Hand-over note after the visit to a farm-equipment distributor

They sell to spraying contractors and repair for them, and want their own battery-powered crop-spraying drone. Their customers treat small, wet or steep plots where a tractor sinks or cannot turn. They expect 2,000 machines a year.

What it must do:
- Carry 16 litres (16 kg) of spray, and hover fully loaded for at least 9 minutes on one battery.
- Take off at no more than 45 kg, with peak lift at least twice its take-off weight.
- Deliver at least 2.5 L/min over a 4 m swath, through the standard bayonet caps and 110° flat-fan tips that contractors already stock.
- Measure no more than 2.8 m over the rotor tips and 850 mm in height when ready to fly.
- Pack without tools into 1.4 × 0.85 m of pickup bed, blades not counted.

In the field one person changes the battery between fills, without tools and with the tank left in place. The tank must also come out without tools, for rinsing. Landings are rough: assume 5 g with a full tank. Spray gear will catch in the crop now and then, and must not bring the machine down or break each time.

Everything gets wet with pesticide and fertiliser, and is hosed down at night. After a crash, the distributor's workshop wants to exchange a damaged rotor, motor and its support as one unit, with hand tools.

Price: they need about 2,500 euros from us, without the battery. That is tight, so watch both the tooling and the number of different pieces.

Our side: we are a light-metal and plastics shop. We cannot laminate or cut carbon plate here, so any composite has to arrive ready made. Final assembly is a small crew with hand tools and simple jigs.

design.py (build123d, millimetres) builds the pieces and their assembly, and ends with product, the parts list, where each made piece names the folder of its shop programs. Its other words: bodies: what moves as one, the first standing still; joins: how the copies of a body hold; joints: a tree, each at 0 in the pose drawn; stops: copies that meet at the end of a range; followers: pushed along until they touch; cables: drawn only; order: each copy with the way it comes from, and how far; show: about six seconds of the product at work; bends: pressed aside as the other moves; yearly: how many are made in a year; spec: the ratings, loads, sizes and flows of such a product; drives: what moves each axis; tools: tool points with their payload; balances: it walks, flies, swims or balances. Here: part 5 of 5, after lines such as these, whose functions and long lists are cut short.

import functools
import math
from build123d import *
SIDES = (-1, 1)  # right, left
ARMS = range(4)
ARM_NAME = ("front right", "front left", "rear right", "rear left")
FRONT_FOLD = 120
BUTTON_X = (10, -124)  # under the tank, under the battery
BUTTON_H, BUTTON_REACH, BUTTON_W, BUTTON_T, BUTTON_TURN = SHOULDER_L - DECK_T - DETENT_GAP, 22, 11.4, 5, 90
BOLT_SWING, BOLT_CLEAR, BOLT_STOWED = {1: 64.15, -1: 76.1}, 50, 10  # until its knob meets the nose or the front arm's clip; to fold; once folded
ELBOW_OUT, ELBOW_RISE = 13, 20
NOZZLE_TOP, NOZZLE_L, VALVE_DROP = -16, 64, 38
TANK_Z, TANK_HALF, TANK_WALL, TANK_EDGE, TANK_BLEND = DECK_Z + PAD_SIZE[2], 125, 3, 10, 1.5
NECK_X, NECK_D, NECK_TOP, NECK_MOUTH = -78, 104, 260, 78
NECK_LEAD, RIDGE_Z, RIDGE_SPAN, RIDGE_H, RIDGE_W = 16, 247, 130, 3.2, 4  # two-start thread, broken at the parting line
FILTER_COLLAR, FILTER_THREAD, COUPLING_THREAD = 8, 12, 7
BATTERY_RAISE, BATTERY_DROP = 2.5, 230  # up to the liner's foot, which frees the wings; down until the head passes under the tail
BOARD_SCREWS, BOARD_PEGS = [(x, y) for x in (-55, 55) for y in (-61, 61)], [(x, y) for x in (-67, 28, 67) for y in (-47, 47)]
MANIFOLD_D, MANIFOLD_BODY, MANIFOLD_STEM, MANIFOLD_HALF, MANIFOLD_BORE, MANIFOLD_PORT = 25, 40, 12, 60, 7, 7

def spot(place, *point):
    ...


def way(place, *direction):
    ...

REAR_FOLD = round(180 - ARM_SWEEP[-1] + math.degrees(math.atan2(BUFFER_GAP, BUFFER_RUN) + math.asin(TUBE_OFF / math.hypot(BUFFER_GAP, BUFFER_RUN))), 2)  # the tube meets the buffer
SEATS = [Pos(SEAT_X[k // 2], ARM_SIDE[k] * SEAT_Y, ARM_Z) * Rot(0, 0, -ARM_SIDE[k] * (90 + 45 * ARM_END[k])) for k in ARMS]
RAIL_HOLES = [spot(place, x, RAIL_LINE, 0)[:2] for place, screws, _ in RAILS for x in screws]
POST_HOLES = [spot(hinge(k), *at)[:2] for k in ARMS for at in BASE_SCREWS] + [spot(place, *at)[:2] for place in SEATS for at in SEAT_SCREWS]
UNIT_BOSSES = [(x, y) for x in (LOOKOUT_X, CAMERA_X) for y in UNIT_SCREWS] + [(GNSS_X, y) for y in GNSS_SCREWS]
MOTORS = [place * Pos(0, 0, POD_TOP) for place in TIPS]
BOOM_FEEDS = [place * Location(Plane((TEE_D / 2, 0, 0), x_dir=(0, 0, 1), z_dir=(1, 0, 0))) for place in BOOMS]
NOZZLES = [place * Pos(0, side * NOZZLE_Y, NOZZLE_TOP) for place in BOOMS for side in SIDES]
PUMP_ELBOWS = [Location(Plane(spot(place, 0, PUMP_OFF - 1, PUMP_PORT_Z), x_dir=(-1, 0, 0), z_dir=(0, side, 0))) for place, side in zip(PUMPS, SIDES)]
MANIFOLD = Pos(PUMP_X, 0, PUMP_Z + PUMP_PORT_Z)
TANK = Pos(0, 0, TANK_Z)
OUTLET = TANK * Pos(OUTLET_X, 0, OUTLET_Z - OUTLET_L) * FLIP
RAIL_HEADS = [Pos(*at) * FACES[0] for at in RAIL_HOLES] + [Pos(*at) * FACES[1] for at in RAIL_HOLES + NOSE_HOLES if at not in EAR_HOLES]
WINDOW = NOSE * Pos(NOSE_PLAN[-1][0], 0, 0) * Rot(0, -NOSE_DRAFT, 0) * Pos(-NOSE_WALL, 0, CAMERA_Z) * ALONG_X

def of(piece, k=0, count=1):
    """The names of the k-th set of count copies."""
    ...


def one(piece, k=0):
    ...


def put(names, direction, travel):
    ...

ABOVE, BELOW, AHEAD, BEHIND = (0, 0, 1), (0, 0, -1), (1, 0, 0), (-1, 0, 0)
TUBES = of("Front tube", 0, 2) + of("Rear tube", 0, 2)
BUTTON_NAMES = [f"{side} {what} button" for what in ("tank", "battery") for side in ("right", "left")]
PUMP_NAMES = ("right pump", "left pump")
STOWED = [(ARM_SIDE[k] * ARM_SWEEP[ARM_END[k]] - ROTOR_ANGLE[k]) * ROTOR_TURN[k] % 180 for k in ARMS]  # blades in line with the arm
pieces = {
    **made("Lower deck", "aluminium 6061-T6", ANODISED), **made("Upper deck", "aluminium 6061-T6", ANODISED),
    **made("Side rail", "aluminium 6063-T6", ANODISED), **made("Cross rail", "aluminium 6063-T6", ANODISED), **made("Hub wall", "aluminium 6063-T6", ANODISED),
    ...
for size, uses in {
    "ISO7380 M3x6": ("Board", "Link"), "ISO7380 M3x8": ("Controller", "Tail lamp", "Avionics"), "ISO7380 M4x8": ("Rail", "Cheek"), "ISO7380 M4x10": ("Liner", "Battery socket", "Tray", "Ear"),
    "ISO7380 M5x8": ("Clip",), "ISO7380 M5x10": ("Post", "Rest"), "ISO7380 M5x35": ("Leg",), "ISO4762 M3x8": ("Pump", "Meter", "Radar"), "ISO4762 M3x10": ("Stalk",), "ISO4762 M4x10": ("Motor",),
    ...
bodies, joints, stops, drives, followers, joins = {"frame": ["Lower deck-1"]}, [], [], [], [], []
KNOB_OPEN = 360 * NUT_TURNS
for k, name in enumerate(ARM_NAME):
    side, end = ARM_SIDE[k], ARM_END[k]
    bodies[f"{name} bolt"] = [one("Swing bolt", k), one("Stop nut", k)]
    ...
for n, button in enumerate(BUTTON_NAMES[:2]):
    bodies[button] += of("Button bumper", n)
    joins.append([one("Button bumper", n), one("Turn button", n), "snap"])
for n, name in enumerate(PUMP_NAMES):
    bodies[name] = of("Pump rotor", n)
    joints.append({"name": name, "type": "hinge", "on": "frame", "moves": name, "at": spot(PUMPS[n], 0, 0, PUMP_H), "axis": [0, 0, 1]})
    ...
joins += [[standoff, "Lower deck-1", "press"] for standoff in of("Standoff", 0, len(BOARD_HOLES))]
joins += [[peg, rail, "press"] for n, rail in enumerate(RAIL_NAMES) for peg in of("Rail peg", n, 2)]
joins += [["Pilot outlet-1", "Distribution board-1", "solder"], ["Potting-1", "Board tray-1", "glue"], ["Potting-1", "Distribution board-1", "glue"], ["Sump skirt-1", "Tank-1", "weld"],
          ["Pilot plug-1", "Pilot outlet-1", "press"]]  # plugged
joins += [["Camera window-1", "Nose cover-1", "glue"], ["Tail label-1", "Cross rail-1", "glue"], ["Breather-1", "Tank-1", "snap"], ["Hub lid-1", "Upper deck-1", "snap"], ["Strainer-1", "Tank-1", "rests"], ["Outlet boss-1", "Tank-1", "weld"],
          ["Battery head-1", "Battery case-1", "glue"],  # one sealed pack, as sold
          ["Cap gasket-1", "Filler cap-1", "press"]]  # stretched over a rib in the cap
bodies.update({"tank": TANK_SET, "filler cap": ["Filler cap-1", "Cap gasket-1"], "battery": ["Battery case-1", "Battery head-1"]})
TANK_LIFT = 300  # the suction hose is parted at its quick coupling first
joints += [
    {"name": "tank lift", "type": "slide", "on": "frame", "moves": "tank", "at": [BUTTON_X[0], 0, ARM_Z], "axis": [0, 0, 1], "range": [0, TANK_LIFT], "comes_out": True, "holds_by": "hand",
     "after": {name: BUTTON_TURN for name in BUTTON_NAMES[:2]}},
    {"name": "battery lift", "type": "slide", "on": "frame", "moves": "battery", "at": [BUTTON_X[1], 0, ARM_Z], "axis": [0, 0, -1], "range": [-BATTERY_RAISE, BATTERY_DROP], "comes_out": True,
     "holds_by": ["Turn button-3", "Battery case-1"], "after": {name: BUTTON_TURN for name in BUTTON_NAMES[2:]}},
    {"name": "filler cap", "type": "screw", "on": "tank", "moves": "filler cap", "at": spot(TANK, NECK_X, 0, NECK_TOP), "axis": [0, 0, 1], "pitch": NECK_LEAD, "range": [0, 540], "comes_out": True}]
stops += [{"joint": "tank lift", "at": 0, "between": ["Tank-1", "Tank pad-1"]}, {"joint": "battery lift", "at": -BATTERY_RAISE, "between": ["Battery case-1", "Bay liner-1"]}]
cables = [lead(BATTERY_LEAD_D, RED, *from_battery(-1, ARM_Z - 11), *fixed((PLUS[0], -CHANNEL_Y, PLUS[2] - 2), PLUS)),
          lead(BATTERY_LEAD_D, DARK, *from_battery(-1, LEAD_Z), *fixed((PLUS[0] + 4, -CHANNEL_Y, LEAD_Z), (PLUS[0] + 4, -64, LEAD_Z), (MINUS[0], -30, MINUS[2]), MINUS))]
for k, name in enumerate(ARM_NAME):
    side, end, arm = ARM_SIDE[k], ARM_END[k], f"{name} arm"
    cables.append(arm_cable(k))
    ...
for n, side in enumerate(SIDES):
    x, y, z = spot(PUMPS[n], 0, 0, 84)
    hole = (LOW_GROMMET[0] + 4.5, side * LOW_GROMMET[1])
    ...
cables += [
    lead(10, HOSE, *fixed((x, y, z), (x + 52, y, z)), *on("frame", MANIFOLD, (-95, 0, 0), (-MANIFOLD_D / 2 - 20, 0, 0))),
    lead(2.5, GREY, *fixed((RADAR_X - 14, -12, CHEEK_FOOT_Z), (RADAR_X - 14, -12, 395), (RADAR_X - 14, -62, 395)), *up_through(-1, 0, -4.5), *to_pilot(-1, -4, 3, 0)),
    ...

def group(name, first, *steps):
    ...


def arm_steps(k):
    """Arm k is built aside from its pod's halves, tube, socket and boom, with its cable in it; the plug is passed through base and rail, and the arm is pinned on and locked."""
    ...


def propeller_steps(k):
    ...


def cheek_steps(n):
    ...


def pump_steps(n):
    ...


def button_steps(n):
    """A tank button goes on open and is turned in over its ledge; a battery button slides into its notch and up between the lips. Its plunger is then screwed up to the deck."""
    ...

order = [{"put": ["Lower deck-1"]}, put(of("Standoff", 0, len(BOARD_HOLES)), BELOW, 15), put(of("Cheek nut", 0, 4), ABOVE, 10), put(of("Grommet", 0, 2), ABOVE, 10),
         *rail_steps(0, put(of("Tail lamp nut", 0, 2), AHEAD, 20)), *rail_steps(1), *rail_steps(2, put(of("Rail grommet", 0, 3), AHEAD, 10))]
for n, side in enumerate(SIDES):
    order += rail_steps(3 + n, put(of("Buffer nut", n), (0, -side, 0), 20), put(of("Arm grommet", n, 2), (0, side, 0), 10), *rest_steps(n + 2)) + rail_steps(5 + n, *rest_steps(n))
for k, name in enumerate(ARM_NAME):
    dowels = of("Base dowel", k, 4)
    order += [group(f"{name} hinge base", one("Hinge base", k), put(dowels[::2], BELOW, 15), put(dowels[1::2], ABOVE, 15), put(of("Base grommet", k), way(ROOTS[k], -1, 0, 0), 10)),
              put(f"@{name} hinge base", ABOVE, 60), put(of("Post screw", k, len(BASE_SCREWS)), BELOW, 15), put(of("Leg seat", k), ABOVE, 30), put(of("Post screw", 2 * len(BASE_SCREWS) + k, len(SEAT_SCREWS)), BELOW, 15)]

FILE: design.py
order += [
    group("power board", "Distribution board-1", put(of("Motor outlet", 0, 4) + of("Pump outlet", 0, 2) + of("Battery terminal", 0, 2) + ["Pilot outlet-1"], ABOVE, 15)),
    group("power module", "Board tray-1", put("@power board", ABOVE, 20), {"put": ["Potting-1"], "in_place": "poured"}),
    put("@power module", ABOVE, 60), put(of("Board screw", 0, len(BOARD_SCREWS)), ABOVE, 15), put("Pilot plug-1", AHEAD, 12),
    put("Tail lamp-1", BEHIND, 15), put(of("Tail lamp screw", 0, 2), BEHIND, 15), put("Tail label-1", BEHIND, 15),
    *[put(one("Arm buffer", n), (0, side, 0), 15) for n, side in enumerate(SIDES)],
    group("upper deck", "Upper deck-1", put(of("Link nut", 0, 2), BELOW, 10), put(of("Grommet", 1, 2), ABOVE, 10)), put("@upper deck", ABOVE, 30),
    put(of("Rail screw", 0, len(RAIL_HEADS))[len(RAIL_HOLES):] + of("Post screw", 1, len(POST_HOLES)), ABOVE, 15),
    {"put": ["Battery socket-1"], "path": [[40, 0, 0], [0, 0, 60]]}, put(of("Battery socket screw", 0, 2), ABOVE, 15), put(of("Battery cushion", 0, 2), BELOW, 15),
    put("Bay liner-1", ABOVE, 70), put(of("Liner screw", 0, 4), ABOVE, 15), put(of("Tank pad", 0, 4), ABOVE, 10)]
order += [*cheek_steps(0), *pump_steps(0),
          group("manifold", "Manifold-1", put("Suction fitting-1", BEHIND, 15), put("Empty sensor-1", AHEAD, 15)), put("@manifold", (0, 1, 0), 40), *cheek_steps(1), *pump_steps(1),
          put("Terrain radar-1", BELOW, 20), put(of("Radar screw", 0, 4), BELOW, 25)]
for n, leg in enumerate(("Right leg", "Left leg")):
    order += [group(f"{leg} with feet", f"{leg}-1", *[{"put": [one("Foot", k)], "along": f"{leg}-1"} for k in (n, n + 2)]), put(f"@{leg} with feet", BELOW, 60)]
order += [put(one("Leg screw", k), way(SEATS[k], -1, 0, 0), 40) for k in ARMS]
for k in ARMS:
    order += arm_steps(k)
order += [
    put("Data link-1", ABOVE, 20), put(of("Link screw", 0, 2), ABOVE, 15),
    group("autopilot", "Avionics plate-1", put("Flight controller-1", ABOVE, 15), put(of("Avionics screw", 0, 4), BELOW, 15)),
    group("nose", "Nose tray-1", put(of("Tray insert", 0, 4), ABOVE, 10), put(of("Damper", 0, 4), ABOVE, 10), put("@autopilot", ABOVE, 30), put(of("Damper nut", 0, 4), ABOVE, 15),
          put(["Obstacle radar-1", "Camera-1"], ABOVE, 30), put("Satellite receiver-1", ABOVE, 30), put(of("Sensor screw", 0, len(UNIT_BOSSES)), ABOVE, 15)),
    put("@nose", AHEAD, 30), put(of("Tray screw", 0, 2), BELOW, 15), put(of("Ear screw", 0, 2), ABOVE, 15), put("Hub lid-1", ABOVE, 15),
    group("cover", "Nose cover-1", put("Camera window-1", way(WINDOW, 0, 0, 1), 10)), put("@cover", ABOVE, 110), put(of("Cover screw", 0, 4), BELOW, 110)]
for k in ARMS:
    order += propeller_steps(k)
order += [
    group("tank", "Tank-1", put("Outlet boss-1", BELOW, 10), put("Sump skirt-1", BELOW, 70), put("Breather-1", ABOVE, 15), put("Outlet filter-1", BELOW, 55), put("Quick coupling-1", BELOW, 15), put("Strainer-1", ABOVE, 60)),
    put("@tank", ABOVE, TANK_LIFT), group("cap", "Filler cap-1", put("Cap gasket-1", BELOW, 50)), {**put("@cap", ABOVE, 50), "lead": NECK_LEAD, "at": spot(TANK, NECK_X, 0, NECK_TOP)},
    *button_steps(0), *button_steps(1), {"put": ["Battery case-1", "Battery head-1"], "path": [[0, 0, -BATTERY_DROP], [-400, 0, 0]]}, *button_steps(2), *button_steps(3)]


def each(joint, values):
    return {f"{name} {joint}": value for name, value in zip(ARM_NAME, values)}


show = [
    {"move": {**each("rotor", STOWED), **each("knob", [KNOB_OPEN] * 4)}, "seconds": 0.5},
    {"move": each("bolt", [BOLT_CLEAR] * 4), "seconds": 0.3},
    {"move": each("fold", [40, 40, REAR_FOLD, REAR_FOLD]), "seconds": 0.5},
    {"move": each("bolt", [BOLT_CLEAR] * 2 + [BOLT_STOWED] * 2), "seconds": 0.2},
    {"move": each("fold", [FRONT_FOLD] * 2), "seconds": 0.5},
    {"move": each("fold", [40] * 2), "seconds": 0.5},
    {"move": each("bolt", [BOLT_CLEAR] * 4), "seconds": 0.2},
    {"move": each("fold", [0] * 4), "seconds": 0.5},
    {"move": each("bolt", [0] * 4), "seconds": 0.3},
    {"move": each("knob", [0] * 4), "seconds": 0.4},
    {"move": {"battery lift": -BATTERY_RAISE}, "seconds": 0.1},
    {"move": {name: BUTTON_TURN for name in BUTTON_NAMES[2:]}, "seconds": 0.2},
    {"move": {"battery lift": BATTERY_DROP}, "seconds": 0.4},
    {"move": {"battery lift": -BATTERY_RAISE}, "seconds": 0.4},
    {"move": {name: 0 for name in BUTTON_NAMES[2:]}, "seconds": 0.2},
    {"move": {"battery lift": 0}, "seconds": 0.1},
    {"light": True, "seconds": 0.3},
    {"move": {**each("rotor", [2880] * 4), **{name: 2880 for name in PUMP_NAMES}}, "seconds": 2.5, "steady": True}]

product = {
    "name": "Crop-spraying quadcopter, 16 L",
    "yearly": 2000,
    "balances": True,
    "pieces": pieces, "bodies": bodies, "joins": joins, "joints": joints, "stops": stops, "followers": followers, "drives": drives,
    "bends": [[one("Arm clip", k), TUBES[k]] for k in ARMS]  # the clips hold the folded arms
    + [[bumper, "Tank-1"] for bumper in of("Button bumper", 0, 2)] + [[cushion, "Battery case-1"] for cushion in of("Battery cushion", 0, 2)],
    "tools": [{"on": "Tank-1", "at": [BUTTON_X[0], 0, TANK_Z + 50], "payload_kg": 16}],
    # 51.8 V rail, 58.8 V when full: battery (fuse, switch, protection) -> shrouded anti-spark socket -> two silicone leads 25 mm2 in the right rail -> distribution board; 100 A in hover, 350 A for seconds.
    #   The surge diode clamps under 97 V; converters, capacitors and controllers are rated for 100 V.
    #   Each motor: sealed outlet -> one sheathed cable (two cores 6 mm2, one screened pair) through hinge and tube -> speed controller (24 A in hover, 87 A from the rail at full thrust)
    #   -> three phase leads 6 mm2. No brake; the angle is read from the windings.
    #   Each pump: 5 A fuse that breaks 1500 A -> sealed outlet -> one lead with supply and speed signal; 1.2 A.
    # Two 12 V rails, each from its own 2 A fuse and step-down converter (100 V in, 1 A out) -> sealed outlet -> the flight controller's two supply inputs.
    #   The first carries data link and camera, the second both radars; each unit has its own lead, and takes its own rail only. Flight controller and 5 V rail, 0.5 A, draw from either rail,
    #   so the first carries 0.95 A at the most and the second 0.85 A. If the first fails, the aircraft flies home and lands by itself, as on any loss of the link.
    #   Each navigation lamp takes about 50 mA from its speed controller's 12 V output.
    # 5 V rail: flight controller, 1 A -> satellite receiver, two flow meters, empty sensor, tail lamp.
    # Signals: flight controller -> board -> the screened pair in each arm's cable. The battery reports current, cell voltages and temperature by a CAN lead in the left rail.
    #   Four coaxial leads run from the data link to the antennas.
    # Stop: the pilot disarms by radio, the controllers stop without their signal, and the battery's switch cuts all rails.
    # Liquid: sump -> filter -> quick coupling -> manifold -> two pumps -> flow meters -> four hoses -> booms, each with a bleed valve -> eight nozzles; 0.39 L/min each at 3 bar.
    "cables": cables,
    "order": order,
    "show": show,
    "spec": {
        "grams": 22000,
        "volts": 51.8, "watts": 5100,
        "loads": [{"on": one("Motor base", k), "newtons": 220, "way": ABOVE, "at": spot(MOTORS[k], 0, 0, 0)} for k in (0, 2)],  # full thrust
        "flows": [{"of": "water", "bar": 0, "in": spot(TANK, NECK_X, 0, NECK_TOP - 20), "out": spot(OUTLET, ELBOW_RISE - 2, 0, FILTER_COLLAR + ELBOW_OUT)},
                  *[{"of": "water", "bar": 3, "in": spot(MANIFOLD, -MANIFOLD_D / 2 - 18, 0, 0), "out": spot(place, ELBOW_RISE - 2, 0, ELBOW_OUT)} for place in PUMP_ELBOWS],
                  *[{"of": "water", "bar": 3, "in": spot(BOOM_FEEDS[0], ELBOW_RISE - 2, 0, ELBOW_OUT), "out": spot(place, 0, 0, -NOZZLE_L - 10)} for place in NOZZLES[:2]]]},
}
